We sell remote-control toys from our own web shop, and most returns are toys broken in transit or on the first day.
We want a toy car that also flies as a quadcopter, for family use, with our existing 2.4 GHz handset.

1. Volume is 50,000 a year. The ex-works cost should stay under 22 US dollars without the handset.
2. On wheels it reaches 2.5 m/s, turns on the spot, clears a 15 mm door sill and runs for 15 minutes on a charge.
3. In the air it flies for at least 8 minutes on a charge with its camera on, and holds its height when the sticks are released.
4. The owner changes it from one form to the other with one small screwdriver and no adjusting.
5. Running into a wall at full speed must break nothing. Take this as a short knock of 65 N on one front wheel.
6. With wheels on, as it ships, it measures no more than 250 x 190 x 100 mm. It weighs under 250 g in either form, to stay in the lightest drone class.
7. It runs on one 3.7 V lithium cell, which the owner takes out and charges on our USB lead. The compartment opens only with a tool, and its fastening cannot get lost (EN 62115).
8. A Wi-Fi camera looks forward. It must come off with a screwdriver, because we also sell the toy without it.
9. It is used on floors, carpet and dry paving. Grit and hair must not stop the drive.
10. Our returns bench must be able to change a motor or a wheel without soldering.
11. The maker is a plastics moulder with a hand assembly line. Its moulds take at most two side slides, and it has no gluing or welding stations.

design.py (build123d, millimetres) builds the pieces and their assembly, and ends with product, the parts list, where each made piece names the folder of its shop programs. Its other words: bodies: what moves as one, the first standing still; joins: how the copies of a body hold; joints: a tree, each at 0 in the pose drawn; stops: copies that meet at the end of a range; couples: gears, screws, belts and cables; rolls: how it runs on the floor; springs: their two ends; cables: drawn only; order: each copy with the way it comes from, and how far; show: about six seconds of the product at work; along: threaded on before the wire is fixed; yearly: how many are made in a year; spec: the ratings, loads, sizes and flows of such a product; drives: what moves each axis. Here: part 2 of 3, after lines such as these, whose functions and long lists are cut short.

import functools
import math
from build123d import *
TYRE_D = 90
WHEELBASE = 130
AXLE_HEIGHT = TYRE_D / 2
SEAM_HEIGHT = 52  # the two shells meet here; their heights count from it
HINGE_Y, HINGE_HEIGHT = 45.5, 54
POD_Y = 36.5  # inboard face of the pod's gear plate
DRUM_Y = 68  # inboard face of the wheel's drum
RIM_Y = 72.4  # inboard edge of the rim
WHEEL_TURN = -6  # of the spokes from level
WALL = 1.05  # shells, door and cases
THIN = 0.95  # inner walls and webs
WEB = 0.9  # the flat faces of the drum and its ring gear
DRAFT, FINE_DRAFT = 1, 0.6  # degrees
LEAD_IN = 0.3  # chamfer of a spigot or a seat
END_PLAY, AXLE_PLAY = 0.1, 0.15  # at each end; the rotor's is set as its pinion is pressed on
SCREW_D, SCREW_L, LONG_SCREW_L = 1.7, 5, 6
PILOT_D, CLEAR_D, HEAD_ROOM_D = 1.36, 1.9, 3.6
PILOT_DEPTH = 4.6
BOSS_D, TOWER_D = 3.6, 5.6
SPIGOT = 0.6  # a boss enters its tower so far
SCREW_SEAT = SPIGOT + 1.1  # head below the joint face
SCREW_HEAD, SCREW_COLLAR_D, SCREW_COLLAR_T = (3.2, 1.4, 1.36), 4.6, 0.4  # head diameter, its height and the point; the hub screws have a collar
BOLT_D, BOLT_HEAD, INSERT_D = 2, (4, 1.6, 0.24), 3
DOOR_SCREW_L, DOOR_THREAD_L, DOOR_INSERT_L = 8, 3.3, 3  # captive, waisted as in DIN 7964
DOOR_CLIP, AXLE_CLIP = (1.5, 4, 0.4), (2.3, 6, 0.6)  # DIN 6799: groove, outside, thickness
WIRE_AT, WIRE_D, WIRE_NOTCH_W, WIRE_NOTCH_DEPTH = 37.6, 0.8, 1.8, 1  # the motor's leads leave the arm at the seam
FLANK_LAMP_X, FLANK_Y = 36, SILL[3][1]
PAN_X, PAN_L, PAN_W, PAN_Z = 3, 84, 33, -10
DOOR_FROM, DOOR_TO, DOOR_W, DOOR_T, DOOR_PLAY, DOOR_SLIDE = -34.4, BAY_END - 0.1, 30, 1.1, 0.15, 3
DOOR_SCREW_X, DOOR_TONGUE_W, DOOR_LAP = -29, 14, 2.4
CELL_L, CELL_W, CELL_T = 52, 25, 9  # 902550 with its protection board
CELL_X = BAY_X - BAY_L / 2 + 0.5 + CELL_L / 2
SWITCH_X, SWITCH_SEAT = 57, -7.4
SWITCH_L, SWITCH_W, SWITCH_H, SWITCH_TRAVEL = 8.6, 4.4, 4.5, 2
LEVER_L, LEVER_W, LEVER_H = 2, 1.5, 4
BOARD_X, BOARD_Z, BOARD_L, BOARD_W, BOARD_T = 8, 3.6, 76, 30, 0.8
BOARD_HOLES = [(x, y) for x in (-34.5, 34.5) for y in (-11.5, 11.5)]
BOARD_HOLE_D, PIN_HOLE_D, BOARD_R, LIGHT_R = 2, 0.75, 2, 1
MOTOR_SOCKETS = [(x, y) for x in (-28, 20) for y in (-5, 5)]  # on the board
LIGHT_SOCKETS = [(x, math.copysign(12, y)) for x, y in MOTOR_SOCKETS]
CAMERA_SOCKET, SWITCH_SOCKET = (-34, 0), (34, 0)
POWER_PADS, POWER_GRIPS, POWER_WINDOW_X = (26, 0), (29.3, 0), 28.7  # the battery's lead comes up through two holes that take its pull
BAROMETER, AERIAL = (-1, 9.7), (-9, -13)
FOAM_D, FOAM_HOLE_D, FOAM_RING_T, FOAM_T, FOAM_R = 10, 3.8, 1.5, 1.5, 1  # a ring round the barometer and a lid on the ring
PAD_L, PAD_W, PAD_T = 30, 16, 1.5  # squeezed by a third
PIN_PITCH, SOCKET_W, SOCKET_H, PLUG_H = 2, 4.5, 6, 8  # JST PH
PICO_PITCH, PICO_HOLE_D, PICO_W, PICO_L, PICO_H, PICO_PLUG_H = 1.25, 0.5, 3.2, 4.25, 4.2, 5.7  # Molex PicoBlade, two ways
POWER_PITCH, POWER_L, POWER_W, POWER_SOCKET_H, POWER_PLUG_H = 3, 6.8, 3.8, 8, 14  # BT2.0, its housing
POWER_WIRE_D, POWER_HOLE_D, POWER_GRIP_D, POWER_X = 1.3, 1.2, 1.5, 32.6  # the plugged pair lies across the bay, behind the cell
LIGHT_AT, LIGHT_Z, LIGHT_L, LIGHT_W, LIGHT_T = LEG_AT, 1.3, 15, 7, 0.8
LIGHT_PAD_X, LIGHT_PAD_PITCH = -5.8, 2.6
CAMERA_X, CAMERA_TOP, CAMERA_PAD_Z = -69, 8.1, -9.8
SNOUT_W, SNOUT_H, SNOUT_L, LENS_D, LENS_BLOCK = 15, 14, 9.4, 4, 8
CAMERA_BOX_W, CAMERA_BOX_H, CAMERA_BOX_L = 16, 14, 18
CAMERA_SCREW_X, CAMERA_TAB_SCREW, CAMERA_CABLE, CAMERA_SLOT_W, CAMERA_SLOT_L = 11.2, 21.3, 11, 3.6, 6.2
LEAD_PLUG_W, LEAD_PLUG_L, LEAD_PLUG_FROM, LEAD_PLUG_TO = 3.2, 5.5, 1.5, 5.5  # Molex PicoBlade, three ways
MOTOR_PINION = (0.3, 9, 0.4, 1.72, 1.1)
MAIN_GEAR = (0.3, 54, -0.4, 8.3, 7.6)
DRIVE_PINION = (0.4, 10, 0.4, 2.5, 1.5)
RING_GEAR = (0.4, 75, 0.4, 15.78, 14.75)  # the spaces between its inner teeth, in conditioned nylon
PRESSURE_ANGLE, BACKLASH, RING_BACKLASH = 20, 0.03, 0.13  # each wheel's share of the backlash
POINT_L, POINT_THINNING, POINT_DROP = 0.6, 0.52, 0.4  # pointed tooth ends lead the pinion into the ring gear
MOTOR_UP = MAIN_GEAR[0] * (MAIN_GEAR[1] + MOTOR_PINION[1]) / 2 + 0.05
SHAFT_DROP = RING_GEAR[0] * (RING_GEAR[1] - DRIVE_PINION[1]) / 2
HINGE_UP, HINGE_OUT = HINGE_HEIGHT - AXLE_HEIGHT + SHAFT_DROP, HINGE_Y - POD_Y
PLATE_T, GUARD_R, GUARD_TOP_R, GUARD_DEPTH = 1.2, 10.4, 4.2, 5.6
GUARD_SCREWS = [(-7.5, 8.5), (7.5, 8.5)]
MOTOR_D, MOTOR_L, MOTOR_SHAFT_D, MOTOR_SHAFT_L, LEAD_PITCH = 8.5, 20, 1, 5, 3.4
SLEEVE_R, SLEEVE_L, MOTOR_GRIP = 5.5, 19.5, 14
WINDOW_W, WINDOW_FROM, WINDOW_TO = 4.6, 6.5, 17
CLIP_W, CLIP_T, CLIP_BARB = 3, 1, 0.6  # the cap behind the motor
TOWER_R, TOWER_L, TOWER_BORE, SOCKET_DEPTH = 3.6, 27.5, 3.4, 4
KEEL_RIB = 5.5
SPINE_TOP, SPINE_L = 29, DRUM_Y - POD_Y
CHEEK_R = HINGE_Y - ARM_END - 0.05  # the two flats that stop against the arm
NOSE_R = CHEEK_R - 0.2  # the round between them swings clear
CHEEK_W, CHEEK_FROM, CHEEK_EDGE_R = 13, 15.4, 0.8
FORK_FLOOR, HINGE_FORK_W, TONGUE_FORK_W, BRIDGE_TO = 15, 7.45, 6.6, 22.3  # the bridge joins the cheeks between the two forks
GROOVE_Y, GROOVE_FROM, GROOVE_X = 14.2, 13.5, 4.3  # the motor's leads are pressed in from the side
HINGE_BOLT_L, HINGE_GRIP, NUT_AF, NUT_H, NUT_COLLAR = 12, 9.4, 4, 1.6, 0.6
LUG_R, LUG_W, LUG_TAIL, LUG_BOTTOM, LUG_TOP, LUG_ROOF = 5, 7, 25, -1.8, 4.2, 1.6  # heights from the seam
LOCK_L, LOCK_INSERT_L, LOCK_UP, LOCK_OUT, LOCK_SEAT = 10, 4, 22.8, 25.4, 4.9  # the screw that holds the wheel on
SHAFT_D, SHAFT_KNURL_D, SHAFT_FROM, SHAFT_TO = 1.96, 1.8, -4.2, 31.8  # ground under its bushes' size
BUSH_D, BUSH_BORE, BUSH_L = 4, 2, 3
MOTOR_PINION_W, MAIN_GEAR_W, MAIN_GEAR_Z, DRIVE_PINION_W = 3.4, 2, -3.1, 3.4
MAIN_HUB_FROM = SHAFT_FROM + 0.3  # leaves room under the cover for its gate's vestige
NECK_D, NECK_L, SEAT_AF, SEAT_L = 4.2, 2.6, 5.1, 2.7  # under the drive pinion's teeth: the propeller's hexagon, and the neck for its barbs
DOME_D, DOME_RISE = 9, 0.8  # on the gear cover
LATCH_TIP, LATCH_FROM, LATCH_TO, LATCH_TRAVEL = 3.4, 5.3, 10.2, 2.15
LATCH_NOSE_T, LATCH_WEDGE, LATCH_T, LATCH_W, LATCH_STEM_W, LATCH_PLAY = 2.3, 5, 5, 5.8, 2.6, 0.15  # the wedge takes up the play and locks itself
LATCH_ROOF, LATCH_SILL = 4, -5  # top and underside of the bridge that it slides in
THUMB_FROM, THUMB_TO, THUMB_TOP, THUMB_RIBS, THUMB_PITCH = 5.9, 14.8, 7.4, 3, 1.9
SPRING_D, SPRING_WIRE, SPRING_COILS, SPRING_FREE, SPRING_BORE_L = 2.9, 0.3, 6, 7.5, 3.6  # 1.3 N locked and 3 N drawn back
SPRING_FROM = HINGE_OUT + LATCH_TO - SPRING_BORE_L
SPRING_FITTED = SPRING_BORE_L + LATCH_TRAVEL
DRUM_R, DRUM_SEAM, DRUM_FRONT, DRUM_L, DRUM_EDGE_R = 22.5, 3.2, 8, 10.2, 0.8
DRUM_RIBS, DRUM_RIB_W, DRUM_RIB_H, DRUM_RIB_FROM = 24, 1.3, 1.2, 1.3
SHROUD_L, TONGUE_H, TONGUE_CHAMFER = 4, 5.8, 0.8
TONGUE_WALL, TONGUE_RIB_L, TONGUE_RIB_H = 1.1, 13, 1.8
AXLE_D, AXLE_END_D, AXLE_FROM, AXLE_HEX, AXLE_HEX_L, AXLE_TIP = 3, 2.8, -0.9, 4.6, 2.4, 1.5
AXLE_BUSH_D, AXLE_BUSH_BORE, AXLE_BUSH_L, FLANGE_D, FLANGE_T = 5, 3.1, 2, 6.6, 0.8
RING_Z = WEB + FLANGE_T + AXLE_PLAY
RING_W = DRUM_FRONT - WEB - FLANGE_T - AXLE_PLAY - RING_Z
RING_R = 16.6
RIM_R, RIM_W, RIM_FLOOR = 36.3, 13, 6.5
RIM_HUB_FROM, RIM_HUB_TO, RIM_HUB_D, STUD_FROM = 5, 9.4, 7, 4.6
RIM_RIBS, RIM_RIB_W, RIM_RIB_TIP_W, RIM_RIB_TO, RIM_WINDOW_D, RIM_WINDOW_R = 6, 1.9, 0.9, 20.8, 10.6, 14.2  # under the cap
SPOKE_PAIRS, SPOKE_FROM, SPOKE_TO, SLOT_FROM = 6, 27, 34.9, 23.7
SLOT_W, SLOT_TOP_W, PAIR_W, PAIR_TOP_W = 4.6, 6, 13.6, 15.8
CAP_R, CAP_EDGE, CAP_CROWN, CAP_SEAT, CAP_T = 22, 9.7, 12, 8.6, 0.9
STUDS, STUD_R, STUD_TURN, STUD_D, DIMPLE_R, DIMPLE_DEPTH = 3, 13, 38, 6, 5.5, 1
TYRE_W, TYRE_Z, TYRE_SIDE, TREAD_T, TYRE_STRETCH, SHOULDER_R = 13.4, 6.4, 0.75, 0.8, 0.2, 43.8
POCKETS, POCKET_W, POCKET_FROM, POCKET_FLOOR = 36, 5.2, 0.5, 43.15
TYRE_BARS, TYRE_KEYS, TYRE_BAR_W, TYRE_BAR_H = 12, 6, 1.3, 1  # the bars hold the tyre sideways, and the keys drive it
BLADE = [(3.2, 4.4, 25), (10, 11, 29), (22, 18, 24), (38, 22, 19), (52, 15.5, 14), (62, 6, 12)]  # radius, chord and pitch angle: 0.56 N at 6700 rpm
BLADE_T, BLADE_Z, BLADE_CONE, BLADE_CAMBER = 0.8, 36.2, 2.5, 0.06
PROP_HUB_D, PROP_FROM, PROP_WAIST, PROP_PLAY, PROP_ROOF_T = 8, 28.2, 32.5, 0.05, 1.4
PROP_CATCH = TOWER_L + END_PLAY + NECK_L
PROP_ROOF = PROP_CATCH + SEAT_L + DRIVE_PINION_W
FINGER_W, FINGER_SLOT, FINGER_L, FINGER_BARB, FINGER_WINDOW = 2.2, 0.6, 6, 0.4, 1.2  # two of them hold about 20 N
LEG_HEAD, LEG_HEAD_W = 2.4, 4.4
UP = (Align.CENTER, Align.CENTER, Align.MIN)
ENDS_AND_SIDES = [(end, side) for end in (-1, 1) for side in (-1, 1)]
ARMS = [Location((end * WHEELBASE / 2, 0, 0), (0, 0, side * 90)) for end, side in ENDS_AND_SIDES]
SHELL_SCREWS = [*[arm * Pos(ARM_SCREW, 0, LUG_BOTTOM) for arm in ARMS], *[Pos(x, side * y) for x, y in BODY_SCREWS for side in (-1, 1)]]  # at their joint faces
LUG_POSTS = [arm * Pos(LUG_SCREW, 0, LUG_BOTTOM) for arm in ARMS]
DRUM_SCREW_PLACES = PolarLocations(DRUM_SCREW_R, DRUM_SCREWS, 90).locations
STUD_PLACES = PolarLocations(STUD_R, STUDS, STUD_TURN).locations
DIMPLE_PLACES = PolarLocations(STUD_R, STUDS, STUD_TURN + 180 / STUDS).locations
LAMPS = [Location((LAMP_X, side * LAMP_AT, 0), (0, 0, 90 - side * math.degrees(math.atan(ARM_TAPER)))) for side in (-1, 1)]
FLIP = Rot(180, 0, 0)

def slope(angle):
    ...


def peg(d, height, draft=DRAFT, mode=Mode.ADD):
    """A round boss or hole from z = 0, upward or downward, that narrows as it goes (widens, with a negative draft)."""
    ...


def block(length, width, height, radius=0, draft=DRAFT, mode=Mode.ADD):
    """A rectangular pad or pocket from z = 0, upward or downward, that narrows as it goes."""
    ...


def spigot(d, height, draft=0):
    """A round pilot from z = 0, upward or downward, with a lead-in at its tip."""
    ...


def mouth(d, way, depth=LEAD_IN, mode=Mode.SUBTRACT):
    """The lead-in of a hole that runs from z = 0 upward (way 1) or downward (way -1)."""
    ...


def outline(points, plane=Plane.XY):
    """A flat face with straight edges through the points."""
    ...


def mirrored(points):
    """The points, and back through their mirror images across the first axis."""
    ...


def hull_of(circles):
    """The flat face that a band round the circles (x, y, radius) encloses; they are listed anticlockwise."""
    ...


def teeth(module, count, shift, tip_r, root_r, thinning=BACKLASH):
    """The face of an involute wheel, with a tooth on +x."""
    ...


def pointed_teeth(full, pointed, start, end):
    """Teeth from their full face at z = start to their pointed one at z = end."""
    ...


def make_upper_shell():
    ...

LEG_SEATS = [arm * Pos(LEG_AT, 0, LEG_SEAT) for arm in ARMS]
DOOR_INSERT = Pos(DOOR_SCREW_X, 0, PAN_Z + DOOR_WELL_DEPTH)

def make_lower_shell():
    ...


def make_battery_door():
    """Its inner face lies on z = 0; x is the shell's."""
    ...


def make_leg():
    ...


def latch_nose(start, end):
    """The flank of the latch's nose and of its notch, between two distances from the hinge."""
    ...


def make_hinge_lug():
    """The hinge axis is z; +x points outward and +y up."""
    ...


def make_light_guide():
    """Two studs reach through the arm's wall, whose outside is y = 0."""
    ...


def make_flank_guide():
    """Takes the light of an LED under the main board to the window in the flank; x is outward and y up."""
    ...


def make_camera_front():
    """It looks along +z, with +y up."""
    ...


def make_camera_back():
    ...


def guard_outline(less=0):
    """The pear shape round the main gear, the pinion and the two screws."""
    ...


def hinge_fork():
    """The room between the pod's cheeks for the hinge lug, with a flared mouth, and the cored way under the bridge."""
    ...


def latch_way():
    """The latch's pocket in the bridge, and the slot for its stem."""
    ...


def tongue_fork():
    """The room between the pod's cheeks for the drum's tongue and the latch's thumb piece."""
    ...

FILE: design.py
def make_pod_frame():
    nose, ramp = NOSE_R / math.sqrt(2), 1.2
    with BuildPart() as spine:  # motor sleeve and the two cheeks of the hinge
        with BuildSketch(Plane((0, MOTOR_UP, 0))):
            Circle(SLEEVE_R)
            Rectangle(2 * SLEEVE_R, CHEEK_FROM - MOTOR_UP + 1, align=(Align.CENTER, Align.MIN))
        extrude(amount=SLEEVE_L, taper=FINE_DRAFT)
        plan = [(0, CHEEK_W / 2), (HINGE_OUT + 6.5, CHEEK_W / 2), *[(z, SLEEVE_R - z * slope(FINE_DRAFT)) for z in (SLEEVE_L + 1, SPINE_L)]]
        extrude(outline(mirrored(plan), Plane.ZX.offset(CHEEK_FROM)), SPINE_TOP, dir=(0, 1, 0))
        with BuildSketch(Plane.YZ):
            with BuildLine():
                Polyline((HINGE_UP, HINGE_OUT - NOSE_R), (HINGE_UP - ramp, HINGE_OUT - CHEEK_R), (FORK_FLOOR, HINGE_OUT - CHEEK_R),
                         (FORK_FLOOR - 0.1, 0), (0, 0), (0, SLEEVE_L), (FORK_FLOOR + 1, SLEEVE_L),
                         (HINGE_UP - 3.5, BRIDGE_TO), (HINGE_UP - 3, SPINE_L), (SPINE_TOP, SPINE_L), (SPINE_TOP - 0.5, SLEEVE_L + 1),
                         (HINGE_UP + CHEEK_R + 0.1, HINGE_OUT + 6.5), (HINGE_UP + CHEEK_R, HINGE_OUT + ramp), (HINGE_UP + NOSE_R, HINGE_OUT))
                ThreePointArc((HINGE_UP + NOSE_R, HINGE_OUT), (HINGE_UP + nose, HINGE_OUT - nose), (HINGE_UP, HINGE_OUT - NOSE_R))
            make_face()
        extrude(amount=GUARD_R, both=True, mode=Mode.INTERSECT)
        ridge = [edge for edge in spine.edges().filter_by(Axis.X, reverse=True) if edge.center().Y > HINGE_UP + CHEEK_R]
        fillet(ridge, CHEEK_EDGE_R)
        add([hinge_fork(), tongue_fork(), latch_way()], mode=Mode.SUBTRACT)
    with BuildPart() as frame:
        extrude(guard_outline(), PLATE_T)
        add(spine.part)
        peg(2 * TOWER_R, TOWER_L, FINE_DRAFT)
        with Locations((0, MOTOR_UP / 2)):
            block(3.4, 4, SLEEVE_L - 1, 0, FINE_DRAFT)  # web from the tower to the sleeve
        with Locations((0, -KEEL_RIB / 2)):
            block(1.6, KEEL_RIB, TOWER_L - SOCKET_DEPTH, 0, FINE_DRAFT)  # the drum's socket stops on it
        with BuildSketch():
            Rectangle(2 * GUARD_R - 2, 1.4)
        with BuildSketch(Plane.XY.offset(SLEEVE_L - 4)):
            Rectangle(2 * TOWER_R + 1, 1)
        loft(ruled=True)  # gussets
        with Locations(*[(x * 0.85, y) for x, y in GUARD_SCREWS]):
            block(BOSS_D + 2.2, BOSS_D, PILOT_DEPTH + 0.3, 1.6)  # bosses for the gear cover
        with Locations(*GUARD_SCREWS):
            peg(BOSS_D, -SPIGOT)
        with Locations(*[(x, y, -SPIGOT) for x, y in GUARD_SCREWS]):
            peg(PILOT_D, PILOT_DEPTH, 0, Mode.SUBTRACT)
        with Locations((0, MOTOR_UP, PLATE_T)):
            peg(MOTOR_D - 0.09, SLEEVE_L - PLATE_T, -FINE_DRAFT, Mode.SUBTRACT)  # push fit on the 8.5 can
            with PolarLocations(MOTOR_D / 2 + 0.28, 4, 45):
                peg(0.6, MOTOR_GRIP, 0)  # crush ribs that keep it straight
            peg(4, -PLATE_T, 0, Mode.SUBTRACT)
        for z, way in ((0, 1), (TOWER_L, -1)):
            with Locations((0, 0, z)):
                peg(BUSH_D - 0.06, way * BUSH_L, 0, Mode.SUBTRACT)
                peg(TOWER_BORE, way * TOWER_L / 2, FINE_DRAFT, Mode.SUBTRACT)
                mouth(BUSH_D, way)
        with Locations((0, HINGE_UP, SPRING_FROM + SPRING_FITTED)):
            spigot(SPRING_D - 2 * SPRING_WIRE + 0.04, -1.2)  # grips the spring's end
        with BuildSketch(Plane.YZ):
            with Locations((MOTOR_UP, (WINDOW_FROM + WINDOW_TO) / 2)):
                RectangleRounded(WINDOW_W, WINDOW_TO - WINDOW_FROM, 0.8)  # the motor shows and cools through these
            with Locations((HINGE_UP, HINGE_OUT), (LOCK_UP, LOCK_OUT)):
                Circle(BOLT_D / 2 + 0.05)
        extrude(amount=SLEEVE_R, both=True, mode=Mode.SUBTRACT)
        for side in (-1, 1):
            with BuildSketch(Plane.YZ.offset(side * HINGE_GRIP / 2)):
                with Locations((HINGE_UP, HINGE_OUT)):
                    RegularPolygon(NUT_AF / 2 - 0.025, 6, major_radius=False)  # grips the nut near its corners
                    Circle(BOLT_HEAD[0] / 2 + 0.08)  # or clears the bolt's head
            extrude(amount=side * CHEEK_W, mode=Mode.SUBTRACT)
            with Locations(Location((side * CHEEK_W / 2, HINGE_UP, HINGE_OUT), (0, side * 90, 0))):
                mouth(NUT_AF + 0.5, -1, 2 * LEAD_IN)
            with Locations(Location((side * LOCK_SEAT, LOCK_UP, LOCK_OUT), (0, side * 90, 0))):
                peg(BOLT_HEAD[0] + 0.2, THIN, 0, Mode.SUBTRACT)
            with Locations((side * (GROOVE_X + 1), GROOVE_Y, GROOVE_FROM)):
                Box(2, 2 * WIRE_D, SLEEVE_L - GROOVE_FROM, align=UP, mode=Mode.SUBTRACT)
    return frame.part


def make_latch():
    """The hinge axis is z; +x points outward along the pod and +y up. A thumb draws it outward."""
    tip, root = latch_nose(LATCH_TIP + LEAD_IN, LATCH_FROM)
    bolt = [(LATCH_TIP, tip[1] - LEAD_IN), tip, root, (LATCH_FROM, LATCH_T / 2), (LATCH_TO - LEAD_IN, LATCH_T / 2), (LATCH_TO, LATCH_T / 2 - LEAD_IN)]
    under = LATCH_ROOF + LATCH_PLAY
    rise = (THUMB_TOP - under - 1) / THUMB_RIBS
    ribs = [(THUMB_FROM + k * THUMB_PITCH + along, under + 1 + k * rise + up) for k in range(THUMB_RIBS) for along, up in ((0.5, 0), (1.2, rise))]
    with BuildPart() as latch:
        extrude(outline(mirrored(bolt)), LATCH_W / 2, both=True)
        extrude(outline([(THUMB_FROM, under), (THUMB_FROM, under + 1), *ribs, (THUMB_TO - 2.6, THUMB_TOP), (THUMB_TO, THUMB_TOP - 1.6), (THUMB_TO, under)]), LATCH_W / 2, both=True)
        with Locations((LATCH_TO - LEAD_IN, LATCH_T / 2)):
            Box(LATCH_TO - LEAD_IN - THUMB_FROM, under - LATCH_T / 2, LATCH_STEM_W, align=(Align.MAX, Align.MIN, Align.CENTER))
        with Locations(Location((LATCH_TO, 0, 0), (0, -90, 0))):  # the bore's end grips the spring, which keeps the latch in a loose pod
            peg(SPRING_D + 0.25, SPRING_BORE_L - 0.8, 0, Mode.SUBTRACT)
            peg(SPRING_D - 0.04, SPRING_BORE_L, 0, Mode.SUBTRACT)
            mouth(SPRING_D + 0.25, 1)
    return latch.part


def make_gear_cover():
    with BuildPart() as room:
        extrude(guard_outline(WALL), THIN - GUARD_DEPTH, taper=DRAFT)
        with Locations(*GUARD_SCREWS):
            peg(TOWER_D - 0.5, -GUARD_DEPTH, -DRAFT, Mode.SUBTRACT)
    with BuildPart() as cover:
        extrude(guard_outline(), -GUARD_DEPTH, taper=DRAFT)
        fillet(cover.edges().group_by(Axis.Z)[0], 0.7)
        with BuildSketch(Plane((0, 0, -GUARD_DEPTH), (1, 0, 0), (0, 1, 0))):
            with BuildLine():
                Polyline((0, DOME_RISE), (0, 0), (DOME_D / 2, 0))
                TangentArc((0, DOME_RISE), (DOME_D / 2, 0), tangent=(1, 0))
            make_face()
        revolve()
        add(room.part, mode=Mode.SUBTRACT)
        with Locations(*GUARD_SCREWS):
            peg(BOSS_D + 0.1, -SPIGOT, 0, Mode.SUBTRACT)
            Hole(CLEAR_D / 2)
        with Locations(*[(x, y, -SCREW_SEAT) for x, y in GUARD_SCREWS]):
            peg(HEAD_ROOM_D - 0.2, -GUARD_DEPTH, -DRAFT, Mode.SUBTRACT)
    return cover.part


def make_motor_cap():
    """Backs the motor and snaps into the sleeve's windows; y is the pod's z."""
    inside, back, catch = SLEEVE_R - 0.05, PLATE_T + MOTOR_L + 0.1, WINDOW_TO - 0.1
    half = [(inside, back), (inside, catch), (inside - CLIP_BARB, catch), (inside - CLIP_BARB, catch - 0.4), (inside, catch - 1.4),
            (inside + CLIP_T, catch - 1.4), (inside + CLIP_T, back + 0.6), (inside + CLIP_T - 0.6, back + 1.2)]
    with BuildPart() as cap:
        extrude(outline([*half, *[(-x, y) for x, y in half[::-1]]]), CLIP_W, dir=(0, 0, -1))
        with Locations((0, back, -CLIP_W)):
            Box(LEAD_PITCH + 1.2, 4, CLIP_W - CLIP_T, align=UP, mode=Mode.SUBTRACT)  # notch for the leads
    return cap.part


def make_motor_pinion():
    with BuildPart() as pinion:
        extrude(teeth(*MOTOR_PINION), MOTOR_PINION_W)
        Hole(MOTOR_SHAFT_D / 2 - 0.015)
    return pinion.part


def make_main_gear():
    """In the pod's heights: its hub ends just short of the inner bush."""
    with BuildPart() as gear:
        extrude(Pos(0, 0, MAIN_GEAR_Z) * teeth(*MAIN_GEAR), MAIN_GEAR_W)
        with Locations((0, 0, MAIN_GEAR_Z + MAIN_GEAR_W)):
            peg(2 * MAIN_GEAR[4] - 2, THIN - MAIN_GEAR_W, 3, Mode.SUBTRACT)
        with Locations((0, 0, MAIN_GEAR_Z)):
            peg(BUSH_D, -END_PLAY - MAIN_GEAR_Z)
            peg(BUSH_D, MAIN_HUB_FROM - MAIN_GEAR_Z)
        with PolarLocations(4.3, 4):
            Hole(1.4)
        Hole(SHAFT_KNURL_D / 2 - 0.03)
    return gear.part


def shaft_profile(d):
    """Of the rotor shaft, with a journal of diameter d."""
    end = SHAFT_KNURL_D / 2
    return [(0, SHAFT_FROM), (end - 0.15, SHAFT_FROM), (end, SHAFT_FROM + 0.3), (end, -END_PLAY), (d / 2, END_PLAY),
            (d / 2, TOWER_L - END_PLAY), (end, TOWER_L + END_PLAY), (end, SHAFT_TO - 0.3), (end - 0.15, SHAFT_TO), (0, SHAFT_TO)]


def make_rotor_shaft():
    """Both ends are reduced and knurled, so that they pass through the bushes."""
    with BuildPart() as shaft:
        revolve(outline(shaft_profile(SHAFT_D), Plane.XZ))
    return shaft.part


def make_rotor_bush():
    with BuildPart() as bush:
        peg(BUSH_D, BUSH_L, 0)
        Hole(BUSH_BORE / 2)
    return bush.part


def make_drive_pinion():
    """Its teeth drive the ring gear in the drum; with the wheel off, a propeller snaps over its hexagon."""
    module, count, shift, tip_r, root_r = DRIVE_PINION
    full, pointed = teeth(*DRIVE_PINION), teeth(module, count, shift, tip_r - POINT_DROP, root_r, POINT_THINNING)
    with BuildPart() as pinion:
        peg(NECK_D, NECK_L, 0)
        with BuildSketch(Plane.XY.offset(NECK_L)):
            RegularPolygon(SEAT_AF / 2, 6, major_radius=False)
        extrude(amount=SEAT_L)
        add(pointed_teeth(full, pointed, NECK_L + SEAT_L, NECK_L + SEAT_L + DRIVE_PINION_W))
        peg(SHAFT_KNURL_D - 0.06, NECK_L + SEAT_L - 0.6, 0, Mode.SUBTRACT)
        mouth(SHAFT_KNURL_D, 1)
    return pinion.part


def blades(low, high, reach=1):
    """Both blades, between two heights over their middle surface and across so much of their chord."""
    sections = []
    for r, chord, angle in BLADE:
        z, run, rise = BLADE_Z + r * slope(BLADE_CONE), reach * chord / 2 * math.cos(math.radians(angle)), reach * chord / 2 * math.sin(math.radians(angle))
        edge, bow = BLADE_CAMBER * chord * (1 - reach ** 2), BLADE_CAMBER * chord * (1 + reach ** 2)
        under, over = (Edge.make_bezier((r, -run, z + off + edge - rise), (r, 0, z + off + bow), (r, run, z + off + edge + rise)) for off in (low, high))
        sections.append(Wire([under, Edge.make_line(under @ 1, over @ 1), over, Edge.make_line(over @ 0, under @ 0)]))
    blade = Solid.make_loft(sections)
    return [blade, blade.rotate(Axis.Z, 180)]


def barb_windows():
    """The mould forms the two barbs through these."""
    with BuildPart() as windows:
        with Locations((0, 0, PROP_CATCH)), GridLocations(0, SEAT_AF + 2 * PROP_PLAY - FINGER_WINDOW, 1, 2):
            block(FINGER_W, FINGER_WINDOW, PROP_ROOF + 2 * PROP_ROOF_T - PROP_CATCH, 0, -FINE_DRAFT)
    return windows.solids()


def make_propeller():
    """Turns anticlockwise, seen from above. Its socket drives from the pinion's hexagon, and two fingers snap under it."""
    flat, flare = SEAT_AF / 2 + PROP_PLAY, (PROP_CATCH - PROP_FROM) * slope(FINE_DRAFT)
    barb = [(flat + flare, PROP_CATCH), (flat, PROP_CATCH), (flat - FINGER_BARB, PROP_CATCH - FINGER_BARB), (flat - FINGER_BARB, PROP_CATCH - FINGER_BARB - LEAD_IN), (flat + flare, PROP_FROM)]
    with BuildPart() as propeller:
        with Locations((0, 0, PROP_WAIST)):
            peg(PROP_HUB_D, PROP_FROM - PROP_WAIST, FINE_DRAFT)
            peg(PROP_HUB_D, PROP_ROOF + PROP_ROOF_T - PROP_WAIST, FINE_DRAFT)
        add(blades(-BLADE_T / 2, BLADE_T / 2))
        with BuildSketch(Plane.XY.offset(PROP_FROM)):
            RegularPolygon(flat + flare, 6, major_radius=False)
        extrude(amount=PROP_ROOF - PROP_FROM, taper=FINE_DRAFT, mode=Mode.SUBTRACT)
        add(barb_windows(), mode=Mode.SUBTRACT)
        for side in (-1, 1):
            extrude(outline([(side * y, z) for y, z in barb], Plane.YZ), FINGER_W / 2, both=True)
        with Locations((0, 0, PROP_FROM)), GridLocations(FINGER_W + FINGER_SLOT, 0, 2, 1):
            block(FINGER_SLOT + 0.2, 2 * PROP_HUB_D, FINGER_L, 0, FINE_DRAFT, Mode.SUBTRACT)
    return propeller.part


def make_counter_propeller():
    return mirror(make_propeller(), Plane.XZ)


def make_latch_spring():
    with BuildPart() as spring:
        peg(SPRING_D, SPRING_FITTED, 0)
        Hole(SPRING_D / 2 - SPRING_WIRE)
    return spring.part


def make_drum_back():
    tower_end, tongue_end = TOWER_L - SPINE_L, BRIDGE_TO + 0.2 - SPINE_L
    tower_d = 2 * (TOWER_R - TOWER_L * slope(FINE_DRAFT)) + 0.1
    tongue_w = TONGUE_FORK_W - 0.15
    inside = 2 * (SLEEVE_R - (SPINE_L - SHROUD_L) * slope(FINE_DRAFT)) + 0.3
    low, high = -SHAFT_DROP - inside / 2, SPINE_TOP - SHAFT_DROP + 0.2
    with BuildPart() as tongue:  # clocks the drum and takes the lock screw
        block(tongue_w, TONGUE_H, tongue_end, 0, FINE_DRAFT)
        chamfer(tongue.edges().group_by(Axis.Z)[0].filter_by(Axis.Y), TONGUE_CHAMFER)
    with BuildPart() as back:
        with Locations((0, 0, DRUM_SEAM)):
            peg(2 * DRUM_R, -DRUM_SEAM)
        fillet(back.edges().group_by(Axis.Z)[0], DRUM_EDGE_R)
        with Locations((0, 0, DRUM_SEAM)), PolarLocations(DRUM_R, DRUM_RIBS):
            block(2 * DRUM_RIB_H, DRUM_RIB_W, DRUM_RIB_FROM - DRUM_SEAM)
        with Locations((0, 0, WEB)):
            peg(2 * (DRUM_R - WALL), DRUM_SEAM, -DRAFT, Mode.SUBTRACT)
        with Locations((0, 0, WEB)), Locations(*DRUM_SCREW_PLACES):
            peg(TOWER_D - 0.2, DRUM_SEAM - WEB)
        with BuildSketch() as shroud:  # wraps the end of the pod
            with Locations((0, (low + high) / 2)):
                Rectangle(inside + 2 * WALL, high - low + 2 * WALL)
            fillet(shroud.vertices().group_by(Axis.Y)[0], inside / 2)
            fillet(shroud.vertices().group_by(Axis.Y)[-1], 2 * WALL)
        extrude(amount=-SHROUD_L, taper=FINE_DRAFT)
        with Locations((0, (high - SHAFT_DROP) / 2)):
            block(inside, high + SHAFT_DROP, -SHROUD_L, WALL, -FINE_DRAFT, Mode.SUBTRACT)
            with Locations((0, 0, -SHROUD_L)):
                block(inside + 2 * LEAD_IN, high + SHAFT_DROP + 2 * LEAD_IN, 2 * LEAD_IN, WALL + LEAD_IN, 30, Mode.SUBTRACT)
        with Locations((0, -SHAFT_DROP)):
            peg(tower_d + 2.5, tower_end - SOCKET_DEPTH)  # socket for the pod's tower
        with Locations((0, LOCK_UP - SHAFT_DROP)):
            add(tongue.part)
            with Locations((0, 0, WEB)):
                with GridLocations(0, TONGUE_H - TONGUE_WALL + 0.1, 1, 2):
                    block(TONGUE_RIB_L, TONGUE_WALL, TONGUE_RIB_H)  # spread a knock on the wheel from the tongue's root
                block(tongue_w - 2 * TONGUE_WALL, TONGUE_H - 2 * TONGUE_WALL, LOCK_OUT - SPINE_L + INSERT_D / 2 + 0.5, 0.5, mode=Mode.SUBTRACT)  # core
        peg(AXLE_BUSH_D + 2.4, -AXLE_BUSH_L - 0.3)
        with Locations((0, 0, WEB)):
            peg(AXLE_BUSH_D - 0.06, -AXLE_BUSH_L - 0.3, 0, Mode.SUBTRACT)
        with Locations((0, -SHAFT_DROP, tower_end)):
            peg(tower_d, -SOCKET_DEPTH, -FINE_DRAFT, Mode.SUBTRACT)
            peg(tower_d, WEB - tower_end, FINE_DRAFT, Mode.SUBTRACT)  # the drive pinion runs clear in this
            with Locations((0, 0, -SOCKET_DEPTH)):
                mouth(tower_d, 1, 0.8)
        with Locations(Location((tongue_w / 2, LOCK_UP - SHAFT_DROP, LOCK_OUT - SPINE_L), (0, -90, 0))):
            peg(INSERT_D, (tongue_w + LOCK_INSERT_L) / 2, 0, Mode.SUBTRACT)
            peg(BOLT_D + 0.2, tongue_w, 0, Mode.SUBTRACT)
        with Locations(*DRUM_SCREW_PLACES):
            peg(HEAD_ROOM_D - 0.1, DRUM_SEAM - SCREW_SEAT, mode=Mode.SUBTRACT)
            Hole(CLEAR_D / 2)
            with Locations((0, 0, DRUM_SEAM)):
                peg(BOSS_D + 0.1, -SPIGOT, 0, Mode.SUBTRACT)
    return back.part


def make_drum():
    """Its open edge lies on z = 0."""
    front, length = DRUM_FRONT - DRUM_SEAM, DRUM_L - DRUM_SEAM
    with BuildPart() as drum:
        peg(2 * DRUM_R, length)
        with PolarLocations(DRUM_R, DRUM_RIBS):
            block(2 * DRUM_RIB_H, DRUM_RIB_W, length)
        peg(2 * (DRUM_R - WALL), front - WEB, mode=Mode.SUBTRACT)
        with Locations((0, 0, front)):
            peg(2 * (DRUM_R - WALL) - 0.3, length, -DRAFT, Mode.SUBTRACT)  # the lip that stays keeps grit out and backs the rim in a knock
            peg(AXLE_BUSH_D + 2.2, AXLE_BUSH_L - WEB - 0.2)
        with Locations(*DRUM_SCREW_PLACES):
            with Locations((0.25, 0)):
                block(BOSS_D + 0.9, BOSS_D + 0.4, front - WEB / 2, 0.8, -DRAFT)
            spigot(BOSS_D, -SPIGOT)
            with Locations((0, 0, -SPIGOT)):
                peg(PILOT_D, PILOT_DEPTH - 0.1, 0, Mode.SUBTRACT)
        Hole(AXLE_BUSH_D / 2 - 0.03)
    return drum.part


def make_ring_gear():
    module, count, shift, root_r, tip_r = RING_GEAR
    full, pointed = teeth(*RING_GEAR, -RING_BACKLASH), teeth(module, count, shift, root_r, tip_r + POINT_DROP, -POINT_THINNING)
    with BuildPart() as gear:
        peg(2 * RING_R, RING_W - 0.1)
        add(pointed_teeth(full, pointed, RING_W - WEB, 0), mode=Mode.SUBTRACT)
        peg(AXLE_HEX + 2.8, RING_W)
        with BuildSketch():
            RegularPolygon(AXLE_HEX / 2 + 0.02, 6, major_radius=False)
        extrude(amount=AXLE_HEX_L, mode=Mode.SUBTRACT)
        Hole(AXLE_D / 2 + 0.08)
        with PolarLocations(9, 6):
            Hole(3.9)
    return gear.part


AXLE_STEP, AXLE_GROOVE = RIM_Y - DRUM_Y + RIM_HUB_FROM, RIM_Y - DRUM_Y + RIM_HUB_TO
AXLE_TO, AXLE_GROOVE_W = AXLE_GROOVE + AXLE_TIP, AXLE_CLIP[2] + 0.05
AXLE_PROFILE = [(0, AXLE_FROM), (AXLE_D / 2 - 0.3, AXLE_FROM), (AXLE_D / 2, AXLE_FROM + 0.3), (AXLE_D / 2, AXLE_STEP - 0.3), (AXLE_END_D / 2, AXLE_STEP),
                (AXLE_END_D / 2, AXLE_TO - 0.3), (AXLE_END_D / 2 - 0.2, AXLE_TO), (0, AXLE_TO)]


def make_axle():
    """In the drum's heights: a hexagon for the ring gear, and a knurled end for the rim with a groove for its clip."""
    with BuildPart() as axle:
        revolve(outline(AXLE_PROFILE, Plane.XZ))
        with BuildSketch(Plane.XY.offset(RING_Z)):
            RegularPolygon(AXLE_HEX / 2, 6, major_radius=False)
        extrude(amount=AXLE_HEX_L)
        with Locations((0, 0, AXLE_GROOVE)):
            peg(AXLE_D, AXLE_GROOVE_W, 0, Mode.SUBTRACT)
            peg(AXLE_CLIP[0], AXLE_GROOVE_W, 0)
    return axle.part


def make_axle_bush():
    with BuildPart() as bush:
        peg(AXLE_BUSH_D, AXLE_BUSH_L, 0)
        chamfer(bush.edges().group_by(Axis.Z)[-1], 0.3)
        peg(FLANGE_D, -FLANGE_T)
        Hole(AXLE_BUSH_BORE / 2)
    return bush.part


TYRE_BAR_L = TYRE_W - 2 * TYRE_SIDE - 0.1
TYRE_BAR_Z = TYRE_Z - TYRE_BAR_L / 2
RIM_BACK = [(0, RIM_FLOOR), (CAP_R + 1.2, RIM_FLOOR), (CAP_R + 1.3, CAP_EDGE - 0.8), (SPOKE_FROM, CAP_EDGE - 0.3),
            (RIM_R - 1.05, RIM_W - 2.1), (RIM_R - 0.9, 0)]
RIM_FACE = [(RIM_R, 0), (RIM_R, TYRE_BAR_Z), (RIM_R - 0.12, RIM_W - 0.3), (RIM_R - 0.4, RIM_W), (RIM_R - THIN, RIM_W), (RIM_R - 1.2, RIM_W - 0.7),
            (SPOKE_FROM, CAP_EDGE + 1.1), (CAP_R + 0.35, CAP_EDGE), (CAP_R + 0.25, RIM_FLOOR + 0.9), (0, RIM_FLOOR + 0.9)]


def make_rim():
    with BuildSketch() as windows:
        Circle(SPOKE_TO + 0.5)
        Circle(SPOKE_FROM, mode=Mode.SUBTRACT)
        with PolarLocations(0, SPOKE_PAIRS):
            add(outline(mirrored([(SPOKE_FROM - 2, PAIR_W / 2 - 0.1), (SPOKE_TO + 1, PAIR_TOP_W / 2)])), mode=Mode.SUBTRACT)
        fillet([v for v in windows.vertices() if Vector(v).length < SPOKE_FROM + 1], 1.8)
        with PolarLocations(0, SPOKE_PAIRS):
            add(hull_of([(SLOT_FROM + SLOT_W / 2, 0, SLOT_W / 2), (SPOKE_TO, 0, SLOT_TOP_W / 2)]))
    with BuildPart() as openings:
        extrude(windows.sketch, RIM_W, dir=(0, 0, 1))
        with Locations((0, 0, RIM_W)):
            peg(2 * SPOKE_TO, -RIM_W, -1.5, Mode.INTERSECT)
    hub = RIM_HUB_D / 2 - 0.3
    with BuildPart() as rib:
        extrude(outline([(hub, RIM_HUB_FROM + 0.1), (hub + 1, RIM_HUB_FROM + 0.1), (hub + 2, STUD_FROM + 0.1), (STUD_R, STUD_FROM + 0.1), (RIM_RIB_TO, RIM_FLOOR - 0.8),
                         (RIM_RIB_TO, RIM_FLOOR + 1.4), (STUD_R + 2, CAP_SEAT - 0.1), (STUD_R - 4.5, CAP_SEAT - 0.1), (hub, RIM_HUB_TO - 0.1)], Plane.XZ), RIM_RIB_W, both=True)
        extrude(outline(mirrored([(hub, RIM_RIB_W / 2), (RIM_RIB_TO, RIM_RIB_TIP_W / 2)])), RIM_W, dir=(0, 0, 1), mode=Mode.INTERSECT)
    with BuildPart() as rim:
        revolve(outline(RIM_BACK + RIM_FACE, Plane.XZ))
        add(openings.part, mode=Mode.SUBTRACT)
        with Locations((0, 0, TYRE_BAR_Z)), PolarLocations(RIM_R + TYRE_BAR_H / 2 - 0.2, TYRE_BARS):
            block(TYRE_BAR_H + 0.4, TYRE_BAR_W, TYRE_BAR_L, 0, FINE_DRAFT)  # the tyre's walls straddle these
        with PolarLocations(RIM_R + TYRE_BAR_H / 2 - 0.2, TYRE_KEYS):
            Box(TYRE_BAR_H + 0.4, TYRE_BAR_W, TYRE_BAR_Z, align=UP)
        with Locations((0, 0, RIM_FLOOR)):
            peg(RIM_HUB_D, RIM_HUB_TO - RIM_FLOOR)
            peg(RIM_HUB_D, RIM_HUB_FROM - RIM_FLOOR)
            with Locations(*STUD_PLACES):
                peg(BOSS_D + 0.2, CAP_SEAT - RIM_FLOOR)
                peg(BOSS_D + 0.2, STUD_FROM - RIM_FLOOR)
        with PolarLocations(0, RIM_RIBS, STUD_TURN):
            add(rib.part)
        with Locations(*STUD_PLACES):
            Hole(PILOT_D / 2)
        with PolarLocations(RIM_WINDOW_R, RIM_RIBS, STUD_TURN + 180 / RIM_RIBS):
            Hole(RIM_WINDOW_D / 2)  # saves weight between the ribs
        Hole(AXLE_END_D / 2 - 0.02)
        with Locations((0, 0, RIM_HUB_FROM)):
            mouth(AXLE_END_D - 0.1, 1, 0.2)
    return rim.part


def cap_body(wall=0):
    """The dome of the hub cap; with a wall, the room under it."""
    r, foot = CAP_R - wall, RIM_FLOOR + THIN
    with BuildPart() as dome:
        with BuildSketch(Plane.XZ):
            with BuildLine():
                Polyline((0, CAP_CROWN - wall), (0, foot), (r, foot), (r - 0.1, CAP_EDGE - 0.9 * wall))
                Bezier((0, CAP_CROWN - wall), (r / 2, CAP_CROWN - wall), (r - 0.1, CAP_EDGE - 0.9 * wall))
            make_face()
        revolve()
    return dome.part


def make_hub_cap():
    skin = CAP_CROWN - (CAP_CROWN - CAP_EDGE) * (STUD_R / CAP_R) ** 2
    dimples = [Pos(0, 0, skin + DIMPLE_R - DIMPLE_DEPTH) * place for place in DIMPLE_PLACES]
    with BuildPart() as room:
        add(cap_body(CAP_T))
        with Locations(*dimples):
            Sphere(DIMPLE_R + CAP_T, rotation=(0, 90, 0), mode=Mode.SUBTRACT)
        with Locations((0, 0, CAP_SEAT)), Locations(*STUD_PLACES):
            peg(STUD_D + 0.8, CAP_CROWN - CAP_SEAT, -15, Mode.SUBTRACT)
    with BuildPart() as cap:
        add(cap_body())
        add(room.part, mode=Mode.SUBTRACT)
        with Locations(*dimples):
            Sphere(DIMPLE_R, rotation=(0, 90, 0), mode=Mode.SUBTRACT)
        with Locations((0, 0, CAP_SEAT + CAP_T)), Locations(*STUD_PLACES):
            peg(STUD_D - 1, CAP_CROWN - CAP_SEAT, -15, Mode.SUBTRACT)
            Hole(CLEAR_D / 2)
        with Locations((0, 0, CAP_CROWN - 0.1)):
            peg(1.6, 0.3, 30)  # gate pip
    return cap.part

def make_tyre():
    """A hollow shell about its middle plane, with two staggered rows of pockets."""
    half, bead, inside = TYRE_W / 2, RIM_R - TYRE_STRETCH, POCKET_FLOOR - TREAD_T
    side = [(SHOULDER_R, half - 0.6), (SHOULDER_R - 1, half), (bead + 0.8, half), (bead, half - 0.1), (bead, half - TYRE_SIDE),
            (inside - 0.8, half - TYRE_SIDE), (inside, half - TYRE_SIDE - 0.8)]
    with BuildPart() as pocket:
        with BuildSketch(Plane.YZ.offset(POCKET_FLOOR)):
            add(hull_of([(0, POCKET_FROM + POCKET_W / 2, POCKET_W / 2), (0, TYRE_W, POCKET_W / 2 + 0.3)]))
        extrude(amount=TYRE_D / 2 - inside)
    with BuildPart() as tyre:
        with BuildSketch(Plane.XZ):
            with BuildLine():
                Polyline(*mirrored(side))
                ThreePointArc(side[0], (TYRE_D / 2, 0), mirrored(side)[-1])
            make_face()
        revolve()
        with PolarLocations(0, POCKETS, 90 / POCKETS):
            add([pocket.part, Rot(0, 0, 180 / POCKETS) * FLIP * pocket.part], mode=Mode.SUBTRACT)
        with Locations((0, 0, -half)), PolarLocations(RIM_R, TYRE_KEYS):
            Box(2 * TYRE_BAR_H + 0.1, TYRE_BAR_W + 0.1, TYRE_SIDE, align=UP, mode=Mode.SUBTRACT)  # notches for the rim's keys
    return tyre.part


def socket_pins(ways):
    return [(k - (ways - 1) / 2) * PIN_PITCH for k in range(ways)]


SOCKETS = [*[(at, 2) for at in MOTOR_SOCKETS], (CAMERA_SOCKET, 3), (SWITCH_SOCKET, 2)]


def make_main_board():
    with BuildPart() as board:
        with BuildSketch():
            RectangleRounded(BOARD_L, BOARD_W, BOARD_R)
            with Locations(*BOARD_HOLES):
                Circle(BOARD_HOLE_D / 2, mode=Mode.SUBTRACT)
            with Locations(AERIAL, *[(x, y + pin) for (x, y), ways in SOCKETS for pin in socket_pins(ways)]):
                Circle(PIN_HOLE_D / 2, mode=Mode.SUBTRACT)
            with Locations(*LIGHT_SOCKETS), GridLocations(0, PICO_PITCH, 1, 2):
                Circle(PICO_HOLE_D / 2, mode=Mode.SUBTRACT)
            for at, d in ((POWER_PADS, POWER_HOLE_D), (POWER_GRIPS, POWER_GRIP_D)):
                with Locations(at), GridLocations(0, POWER_PITCH, 1, 2):
                    Circle(d / 2, mode=Mode.SUBTRACT)
        extrude(amount=BOARD_T)
    return board.part


def make_light_board():
    with BuildPart() as board:
        with BuildSketch():
            RectangleRounded(LIGHT_L, LIGHT_W, LIGHT_R)
            Circle(BOARD_HOLE_D / 2, mode=Mode.SUBTRACT)
            with Locations((LIGHT_PAD_X, 0)), GridLocations(0, LIGHT_PAD_PITCH, 1, 2):
                Circle(PIN_HOLE_D / 2, mode=Mode.SUBTRACT)
        extrude(amount=LIGHT_T)
    return board.part


def make_barometer_ring():
    """Glued round the sensor, so that no glue lies on its port."""
    with BuildPart() as ring:
        peg(FOAM_D, FOAM_RING_T, 0)
        Hole(FOAM_HOLE_D / 2)
    return ring.part


def make_barometer_foam():
    """A dry lid of open cells, which the ring's second glue face holds."""
    with BuildPart() as foam:
        peg(FOAM_D, FOAM_T, 0)
    return foam.part


def make_battery_pad():
    with BuildPart() as pad:
        block(PAD_L, PAD_W, PAD_T, FOAM_R, 0)
    return pad.part


def make_socket(ways):
    """JST PH top-entry header, pins along y."""
    length = ways * PIN_PITCH + 1.9
    with BuildPart() as socket:
        Box(SOCKET_W, length, SOCKET_H, align=UP)
        with Locations((0, 0, 1.5)):
            Box(SOCKET_W - 1, length - 1, SOCKET_H, align=UP, mode=Mode.SUBTRACT)
            with Locations((SOCKET_W / 2, 0)):
                Box(2, length - 4.4, SOCKET_H, align=UP, mode=Mode.SUBTRACT)  # keyway
        with Locations(*[(0, y) for y in socket_pins(ways)]):
            peg(0.6, -3.2, 0)
    return socket.part


def make_plug(ways):
    """JST PH housing, in its socket's heights."""
    length = ways * PIN_PITCH + 1.9
    with BuildPart() as plug:
        with Locations((0, 0, 1.5)):
            Box(SOCKET_W - 0.96, length - 0.96, PLUG_H - 1.5, align=UP)
            with Locations((SOCKET_W / 2 - 0.5, 0)):
                Box(0.9, length - 4.6, PLUG_H - 1.5, align=UP)  # key
        with Locations((0, 0, PLUG_H - 0.4)):
            Box(SOCKET_W, length, 0.8)
    return plug.part


def make_light_socket():
    """Molex PicoBlade top-entry header, pins along y."""
    with BuildPart() as socket:
        Box(PICO_W, PICO_L, PICO_H, align=UP)
        with Locations((0, 0, 1.5)):
            Box(PICO_W - 0.8, PICO_L - 0.8, PICO_H, align=UP, mode=Mode.SUBTRACT)
            with Locations((PICO_W / 2, 0)):
                Box(2, PICO_PITCH, PICO_H, align=UP, mode=Mode.SUBTRACT)  # keyway
        with GridLocations(0, PICO_PITCH, 1, 2):
            peg(PICO_HOLE_D - 0.1, -2.3, 0)
    return socket.part


def make_light_plug():
    """Molex PicoBlade housing, in its socket's heights."""
    with BuildPart() as plug:
        with Locations((0, 0, 1.5)):
            Box(PICO_W - 0.76, PICO_L - 0.76, PICO_PLUG_H - 1.5, align=UP)
            with Locations((PICO_W / 2 - 0.4, 0)):
                Box(0.7, PICO_PITCH - 0.2, PICO_PLUG_H - 1.5, align=UP)  # key
        with Locations((0, 0, PICO_PLUG_H - 0.3)):
            Box(PICO_W, PICO_L, 0.6)
    return plug.part


def power_outline(less=0):
    """The BT2.0 section: two cut corners key it."""
    x, y = POWER_W / 2 - less, POWER_L / 2 - less
    return outline(mirrored([(-x, y), (x - 0.9, y), (x, y - 0.9)]))


def make_battery_socket():
    """It hangs on a lead from the main board, and lifts out of the bay with the cell."""
    with BuildPart() as socket:
        extrude(power_outline(), POWER_SOCKET_H, dir=(0, 0, 1))
        extrude(Pos(0, 0, POWER_SOCKET_H / 2) * power_outline(0.5), POWER_SOCKET_H, dir=(0, 0, 1), mode=Mode.SUBTRACT)
    return socket.part


def make_battery_plug():
    with BuildPart() as plug:
        extrude(Pos(0, 0, POWER_SOCKET_H / 2) * power_outline(0.48), POWER_SOCKET_H / 2, dir=(0, 0, 1))
        extrude(Pos(0, 0, POWER_SOCKET_H) * power_outline(), POWER_PLUG_H - POWER_SOCKET_H, dir=(0, 0, 1))
        with Locations(*[(0, 0, POWER_PLUG_H - 1.5 * k) for k in (1, 2, 3)]), GridLocations(POWER_W, 0, 2, 1):
            Box(0.6, POWER_L, 0.7, mode=Mode.SUBTRACT)  # finger grooves
    return plug.part


def make_battery():
    with BuildPart() as cell:
        Box(CELL_L, CELL_W, CELL_T, align=UP)
        fillet(cell.edges().filter_by(Axis.X), 2)
    return cell.part


def make_camera_module():
    """Lens block on its Wi-Fi board, in the camera case's coordinates."""
    face, tail = SNOUT_L - WALL, WALL - CAMERA_BOX_L
    with BuildPart() as module:
        with Locations((0, 0, face)):
            block(LENS_BLOCK, LENS_BLOCK, -6, 0, 0)
            peg(LENS_D - 0.1, 0.9, 0)
        with Locations((0, 0, face + 0.9)):
            peg(LENS_D / 2, -0.3, 20, Mode.SUBTRACT)
        with Locations((0, -2, tail)):
            Box(12.6, 1, face - 6 - tail, align=UP)
        with Locations((0, -0.5, tail + 3)):
            Box(10, 2, 11, align=UP)  # shield can
        with Locations(Location((0, 0, -CAMERA_CABLE), (-90, 0, 0))):
            Box(LEAD_PLUG_W + 1, LEAD_PLUG_L + 1, LEAD_PLUG_TO - 1.5, align=UP)  # socket
            with Locations((0, 0, LEAD_PLUG_FROM)):
                Box(LEAD_PLUG_W - 0.04, LEAD_PLUG_L - 0.04, LEAD_PLUG_TO, align=UP, mode=Mode.SUBTRACT)
    return module.part


def make_lead_plug():
    with BuildPart() as plug:
        Box(LEAD_PLUG_W, LEAD_PLUG_L, LEAD_PLUG_TO - LEAD_PLUG_FROM, align=UP)
    return plug.part


def make_motor_can():
    with BuildPart() as can:
        peg(MOTOR_D, -MOTOR_L, 0)
        fillet(can.edges().group_by(Axis.Z)[-1], 0.4)
        peg(3, 0.5, 0)
        with Locations((0, 0, -MOTOR_L)):
            peg(MOTOR_D - 1, 0.4, 0, Mode.SUBTRACT)
        with Locations((0, 0, 0.5)):
            peg(MOTOR_SHAFT_D + 0.06, 1.5 - MOTOR_L, 0, Mode.SUBTRACT)
    return can.part


def make_motor_shaft():
    with BuildPart() as shaft:
        with Locations((0, 0, MOTOR_SHAFT_L)):
            peg(MOTOR_SHAFT_D, 3 - MOTOR_SHAFT_L - MOTOR_L, 0)
        chamfer(shaft.edges().group_by(Axis.Z)[-1], 0.1)
    return shaft.part


def make_switch_body():
    with BuildPart() as body:
        Box(SWITCH_L - 0.4, SWITCH_W - 0.4, SWITCH_H, align=UP)
        with Locations((0, 0, 0.8)):
            Box(SWITCH_L, SWITCH_W, SWITCH_H - 0.8, align=UP)
        with Locations((0, 0, SWITCH_H)):
            Box(LEVER_L + SWITCH_TRAVEL + 0.1, LEVER_W + 0.2, 2, mode=Mode.SUBTRACT)
        with Locations((0, 0, -1.2)), GridLocations(PIN_PITCH, 0, 3, 1):
            Box(0.6, 0.4, 4)
    return body.part


def make_switch_lever():
    with BuildPart() as lever:
        with Locations((-SWITCH_TRAVEL / 2, 0, SWITCH_H - 0.95)):
            Box(LEVER_L, LEVER_W, LEVER_H + 0.95, align=UP)
    return lever.part


def make_screw(d, length, head_d, head_h, point):
    """Pan head with a cross recess; point is the length of the tapered tip."""
    tip = d / 2 - 0.5 * point if point > 0.5 else d / 2 - point
    profile = [(0, -length), (tip, -length), (d / 2, point - length), (d / 2, 0), (head_d / 2, 0), (head_d / 2, 0.55 * head_h), (0.34 * head_d, head_h), (0, head_h)]
    with BuildPart() as screw:
        revolve(outline(profile, Plane.XZ))
        with Locations((0, 0, head_h)), PolarLocations(0, 2, 0, 180):
            Box(0.55 * head_d, 0.13 * head_d, head_h, mode=Mode.SUBTRACT)
    return screw.part


def make_hub_screw():
    with BuildPart() as screw:
        add(make_screw(SCREW_D, SCREW_L, *SCREW_HEAD))
        peg(SCREW_COLLAR_D, SCREW_COLLAR_T, 0)
    return screw.part


def make_door_screw():
    """The waist between head and thread carries the clip that keeps it in the door."""
    with BuildPart() as screw:
        add(make_screw(BOLT_D, DOOR_SCREW_L, *BOLT_HEAD))
        peg(BOLT_D, DOOR_THREAD_L - DOOR_SCREW_L, 0, Mode.SUBTRACT)
        peg(DOOR_CLIP[0], DOOR_THREAD_L - DOOR_SCREW_L, 0)
    return screw.part


def make_clip(groove_d, outside_d, thickness):
    """E-clip, open toward +x."""
    with BuildPart() as clip:
        peg(outside_d, thickness, 0)
        Hole(groove_d / 2)
        Box(outside_d, 0.87 * groove_d, thickness, align=(Align.MIN, Align.CENTER, Align.MIN), mode=Mode.SUBTRACT)
    return clip.part


def make_insert(length):
    with BuildPart() as insert:
        peg(INSERT_D, -length, 0)
        Hole(BOLT_D / 2)
    return insert.part


def make_nut():
    with BuildPart() as nut:
        with BuildSketch():
            RegularPolygon(NUT_AF / 2, 6, major_radius=False)
            Circle(BOLT_D / 2, mode=Mode.SUBTRACT)
        extrude(amount=NUT_H)
        with Locations((0, 0, NUT_H)):
            peg(NUT_AF - 0.2, NUT_COLLAR, 26)  # holds the nylon ring
        Hole(BOLT_D / 2)
    return nut.part


def socket_place(at):
    """On the main board: the keyway faces the board's middle, and pin 1 lies toward the socket's own +y."""
    return Pos(*at) * Rot(0, 0, 180 if at[0] > 0 else 0)


# Places
CORNER_NAMES = ["front left", "front right", "rear left", "rear right"]
SHELLS = Pos(0, 0, SEAM_HEIGHT)
CORNERS = [Pos(end * WHEELBASE / 2, 0, AXLE_HEIGHT) * Rot(0, 0, 90 + side * 90) * Rot(90, 0, 0) for end, side in ENDS_AND_SIDES]  # z outward on the axle, y up
PODS = [corner * Pos(0, -SHAFT_DROP, POD_Y) for corner in CORNERS]
MOTORS = [pod * Pos(0, MOTOR_UP, PLATE_T) * FLIP for pod in PODS]
DRUMS = [corner * Pos(0, 0, DRUM_Y) for corner in CORNERS]
RIMS = [corner * Pos(0, 0, RIM_Y) * Rot(0, 0, WHEEL_TURN) for corner in CORNERS]
BOLT_SIDES = [-end * side for end, side in ENDS_AND_SIDES]  # the heads face away from the car's middle
HINGES = [pod * Pos(0, HINGE_UP, HINGE_OUT) * Rot(0, way * 90, 0) for pod, way in zip(PODS, BOLT_SIDES)]
LOCKS = [pod * Pos(0, LOCK_UP, LOCK_OUT) * Rot(0, way * 90, 0) for pod, way in zip(PODS, BOLT_SIDES)]
LATCHES = [pod * Pos(0, HINGE_UP, HINGE_OUT) * Rot(0, -90, 0) for pod in PODS]
LOCK_INSERTS = [pod * Pos(LOCK_INSERT_L / 2, LOCK_UP, LOCK_OUT) * Rot(0, 90, 0) for pod in PODS]
BOARD = SHELLS * Pos(BOARD_X, 0, BOARD_Z)
ON_BOARD = BOARD * Pos(0, 0, BOARD_T)
MOTOR_PLUGS, LIGHT_PLUGS = [ON_BOARD * socket_place(at) for at in MOTOR_SOCKETS], [ON_BOARD * socket_place(at) for at in LIGHT_SOCKETS]
CAMERA_PLUG, SWITCH_PLUG = ON_BOARD * socket_place(CAMERA_SOCKET), ON_BOARD * socket_place(SWITCH_SOCKET)
BATTERY_PLUG = SHELLS * Pos(POWER_X, -POWER_PLUG_H / 2, PAN_Z + POWER_L / 2) * Rot(-90, 0, 0)
DOOR_SCREW = SHELLS * Pos(DOOR_SCREW_X, 0, PAN_Z - DOOR_T) * FLIP
LIGHTS = [SHELLS * arm * Pos(LIGHT_AT, 0, LIGHT_Z) for arm in ARMS]
CAMERA = SHELLS * Location(Plane((CAMERA_X, 0, CAMERA_PAD_Z - CAMERA_TOP), (0, -1, 0), (-1, 0, 0)))
SWITCH = SHELLS * Pos(SWITCH_X, 0, SWITCH_SEAT + SWITCH_H) * FLIP
CELL = SHELLS * Pos(CELL_X, 0, PAN_Z)

if __name__ == "__main__":
    leg, lug, guide, flank_guide, light_board = make_leg(), make_hinge_lug(), make_light_guide(), make_flank_guide(), make_light_board()
    pod_frame, gear_cover, motor_can, motor_shaft = make_pod_frame(), make_gear_cover(), make_motor_can(), make_motor_shaft()
    motor_pinion, main_gear, rotor_shaft, rotor_bush = make_motor_pinion(), make_main_gear(), make_rotor_shaft(), make_rotor_bush()
    drive_pinion, motor_cap, spring, latch, nut = make_drive_pinion(), make_motor_cap(), make_latch_spring(), make_latch(), make_nut()
    drum_back, drum, ring_gear, axle, axle_bush = make_drum_back(), make_drum(), make_ring_gear(), make_axle(), make_axle_bush()
    rim, hub_cap, tyre = make_rim(), make_hub_cap(), make_tyre()
    screw, long_screw, hub_screw = make_screw(SCREW_D, SCREW_L, *SCREW_HEAD), make_screw(SCREW_D, LONG_SCREW_L, *SCREW_HEAD), make_hub_screw()
    lock_screw, hinge_bolt = make_screw(BOLT_D, LOCK_L, *BOLT_HEAD), make_screw(BOLT_D, HINGE_BOLT_L, *BOLT_HEAD)
    lock_insert, axle_clip, light_socket, light_plug = make_insert(LOCK_INSERT_L), make_clip(*AXLE_CLIP), make_light_socket(), make_light_plug()
    sockets, plugs = {ways: make_socket(ways) for ways in (2, 3)}, {ways: make_plug(ways) for ways in (2, 3)}
    assembly = Compound(children=[
        SHELLS * make_lower_shell(),  # Lower shell-1
        SHELLS * make_upper_shell(),  # Upper shell-1
        SHELLS * Pos(0, 0, PAN_Z) * make_battery_door(),  # Battery door-1
        *[SHELLS * seat * Rot(0, 0, -90) * leg for seat in LEG_SEATS],  # Leg
        *[SHELLS * seat * Pos(0, 0, -LEG_HEAD) * FLIP * long_screw for seat in LEG_SEATS],  # Leg screw
        *[SHELLS * arm * Pos(HINGE_Y, 0, HINGE_HEIGHT - SEAM_HEIGHT) * Rot(90, 0, 0) * lug for arm in ARMS],  # Hinge lug
        *[SHELLS * post * Pos(0, 0, LUG_TOP - LUG_BOTTOM) * long_screw for post in LUG_POSTS],  # Lug screw
        *[SHELLS * lamp * guide for lamp in LAMPS],  # Light guide
        *[SHELLS * Location((FLANK_LAMP_X, 0, 0), (90, side * 90, 0)) * flank_guide for side in (-1, 1)],  # Flank guide
        *[place * light_board for place in LIGHTS],  # Light board
        BOARD * make_main_board(),  # Main board-1
        ON_BOARD * Pos(*BAROMETER) * make_barometer_ring(),  # Barometer ring-1
        ON_BOARD * Pos(*BAROMETER, FOAM_RING_T) * make_barometer_foam(),  # Barometer foam-1
        *[place * sockets[2] for place in MOTOR_PLUGS],  # Motor socket
        *[place * plugs[2] for place in MOTOR_PLUGS],  # Motor plug
        *[place * light_socket for place in LIGHT_PLUGS],  # Light socket
        *[place * light_plug for place in LIGHT_PLUGS],  # Light plug
        CAMERA_PLUG * sockets[3],  # Camera socket-1
        CAMERA_PLUG * plugs[3],  # Camera plug-1
        SWITCH_PLUG * sockets[2],  # Switch socket-1
        SWITCH_PLUG * plugs[2],  # Switch plug-1
        BATTERY_PLUG * make_battery_socket(),  # Battery socket-1
        BATTERY_PLUG * make_battery_plug(),  # Battery plug-1
        CELL * make_battery(),  # Battery-1
        SHELLS * Pos(CELL_X, 0, -PAD_T) * make_battery_pad(),  # Battery pad-1
        SWITCH * make_switch_body(),  # Switch body-1
        SWITCH * make_switch_lever(),  # Switch lever-1
        CAMERA * make_camera_front(),  # Camera front-1
        CAMERA * make_camera_back(),  # Camera back-1
        CAMERA * make_camera_module(),  # Camera module-1
        CAMERA * Location((0, LEAD_PLUG_FROM, -CAMERA_CABLE), (-90, 0, 0)) * make_lead_plug(),  # Camera lead plug-1
        *[SHELLS * place * Pos(0, 0, -SCREW_SEAT) * FLIP * screw for place in SHELL_SCREWS],  # Shell screw
        *[ON_BOARD * Pos(*at) * screw for at in BOARD_HOLES],  # Board screw
        *[place * Pos(0, 0, LIGHT_T) * screw for place in LIGHTS],  # Light screw
        DOOR_SCREW * make_door_screw(),  # Door screw-1
        SHELLS * Pos(DOOR_SCREW_X, 0, PAN_Z) * make_clip(*DOOR_CLIP),  # Door clip-1
        SHELLS * DOOR_INSERT * FLIP * make_insert(DOOR_INSERT_L),  # Door insert-1
        *[CAMERA * Pos(x, 0, -SCREW_SEAT) * FLIP * screw for x in (-CAMERA_SCREW_X, CAMERA_SCREW_X)],  # Camera screw
        SHELLS * Pos(CAMERA_X + CAMERA_TAB_SCREW, 0, CAMERA_PAD_Z - WALL) * FLIP * screw,  # Camera screw-3
        *[pod * pod_frame for pod in PODS],  # Pod frame
        *[pod * gear_cover for pod in PODS],  # Gear cover
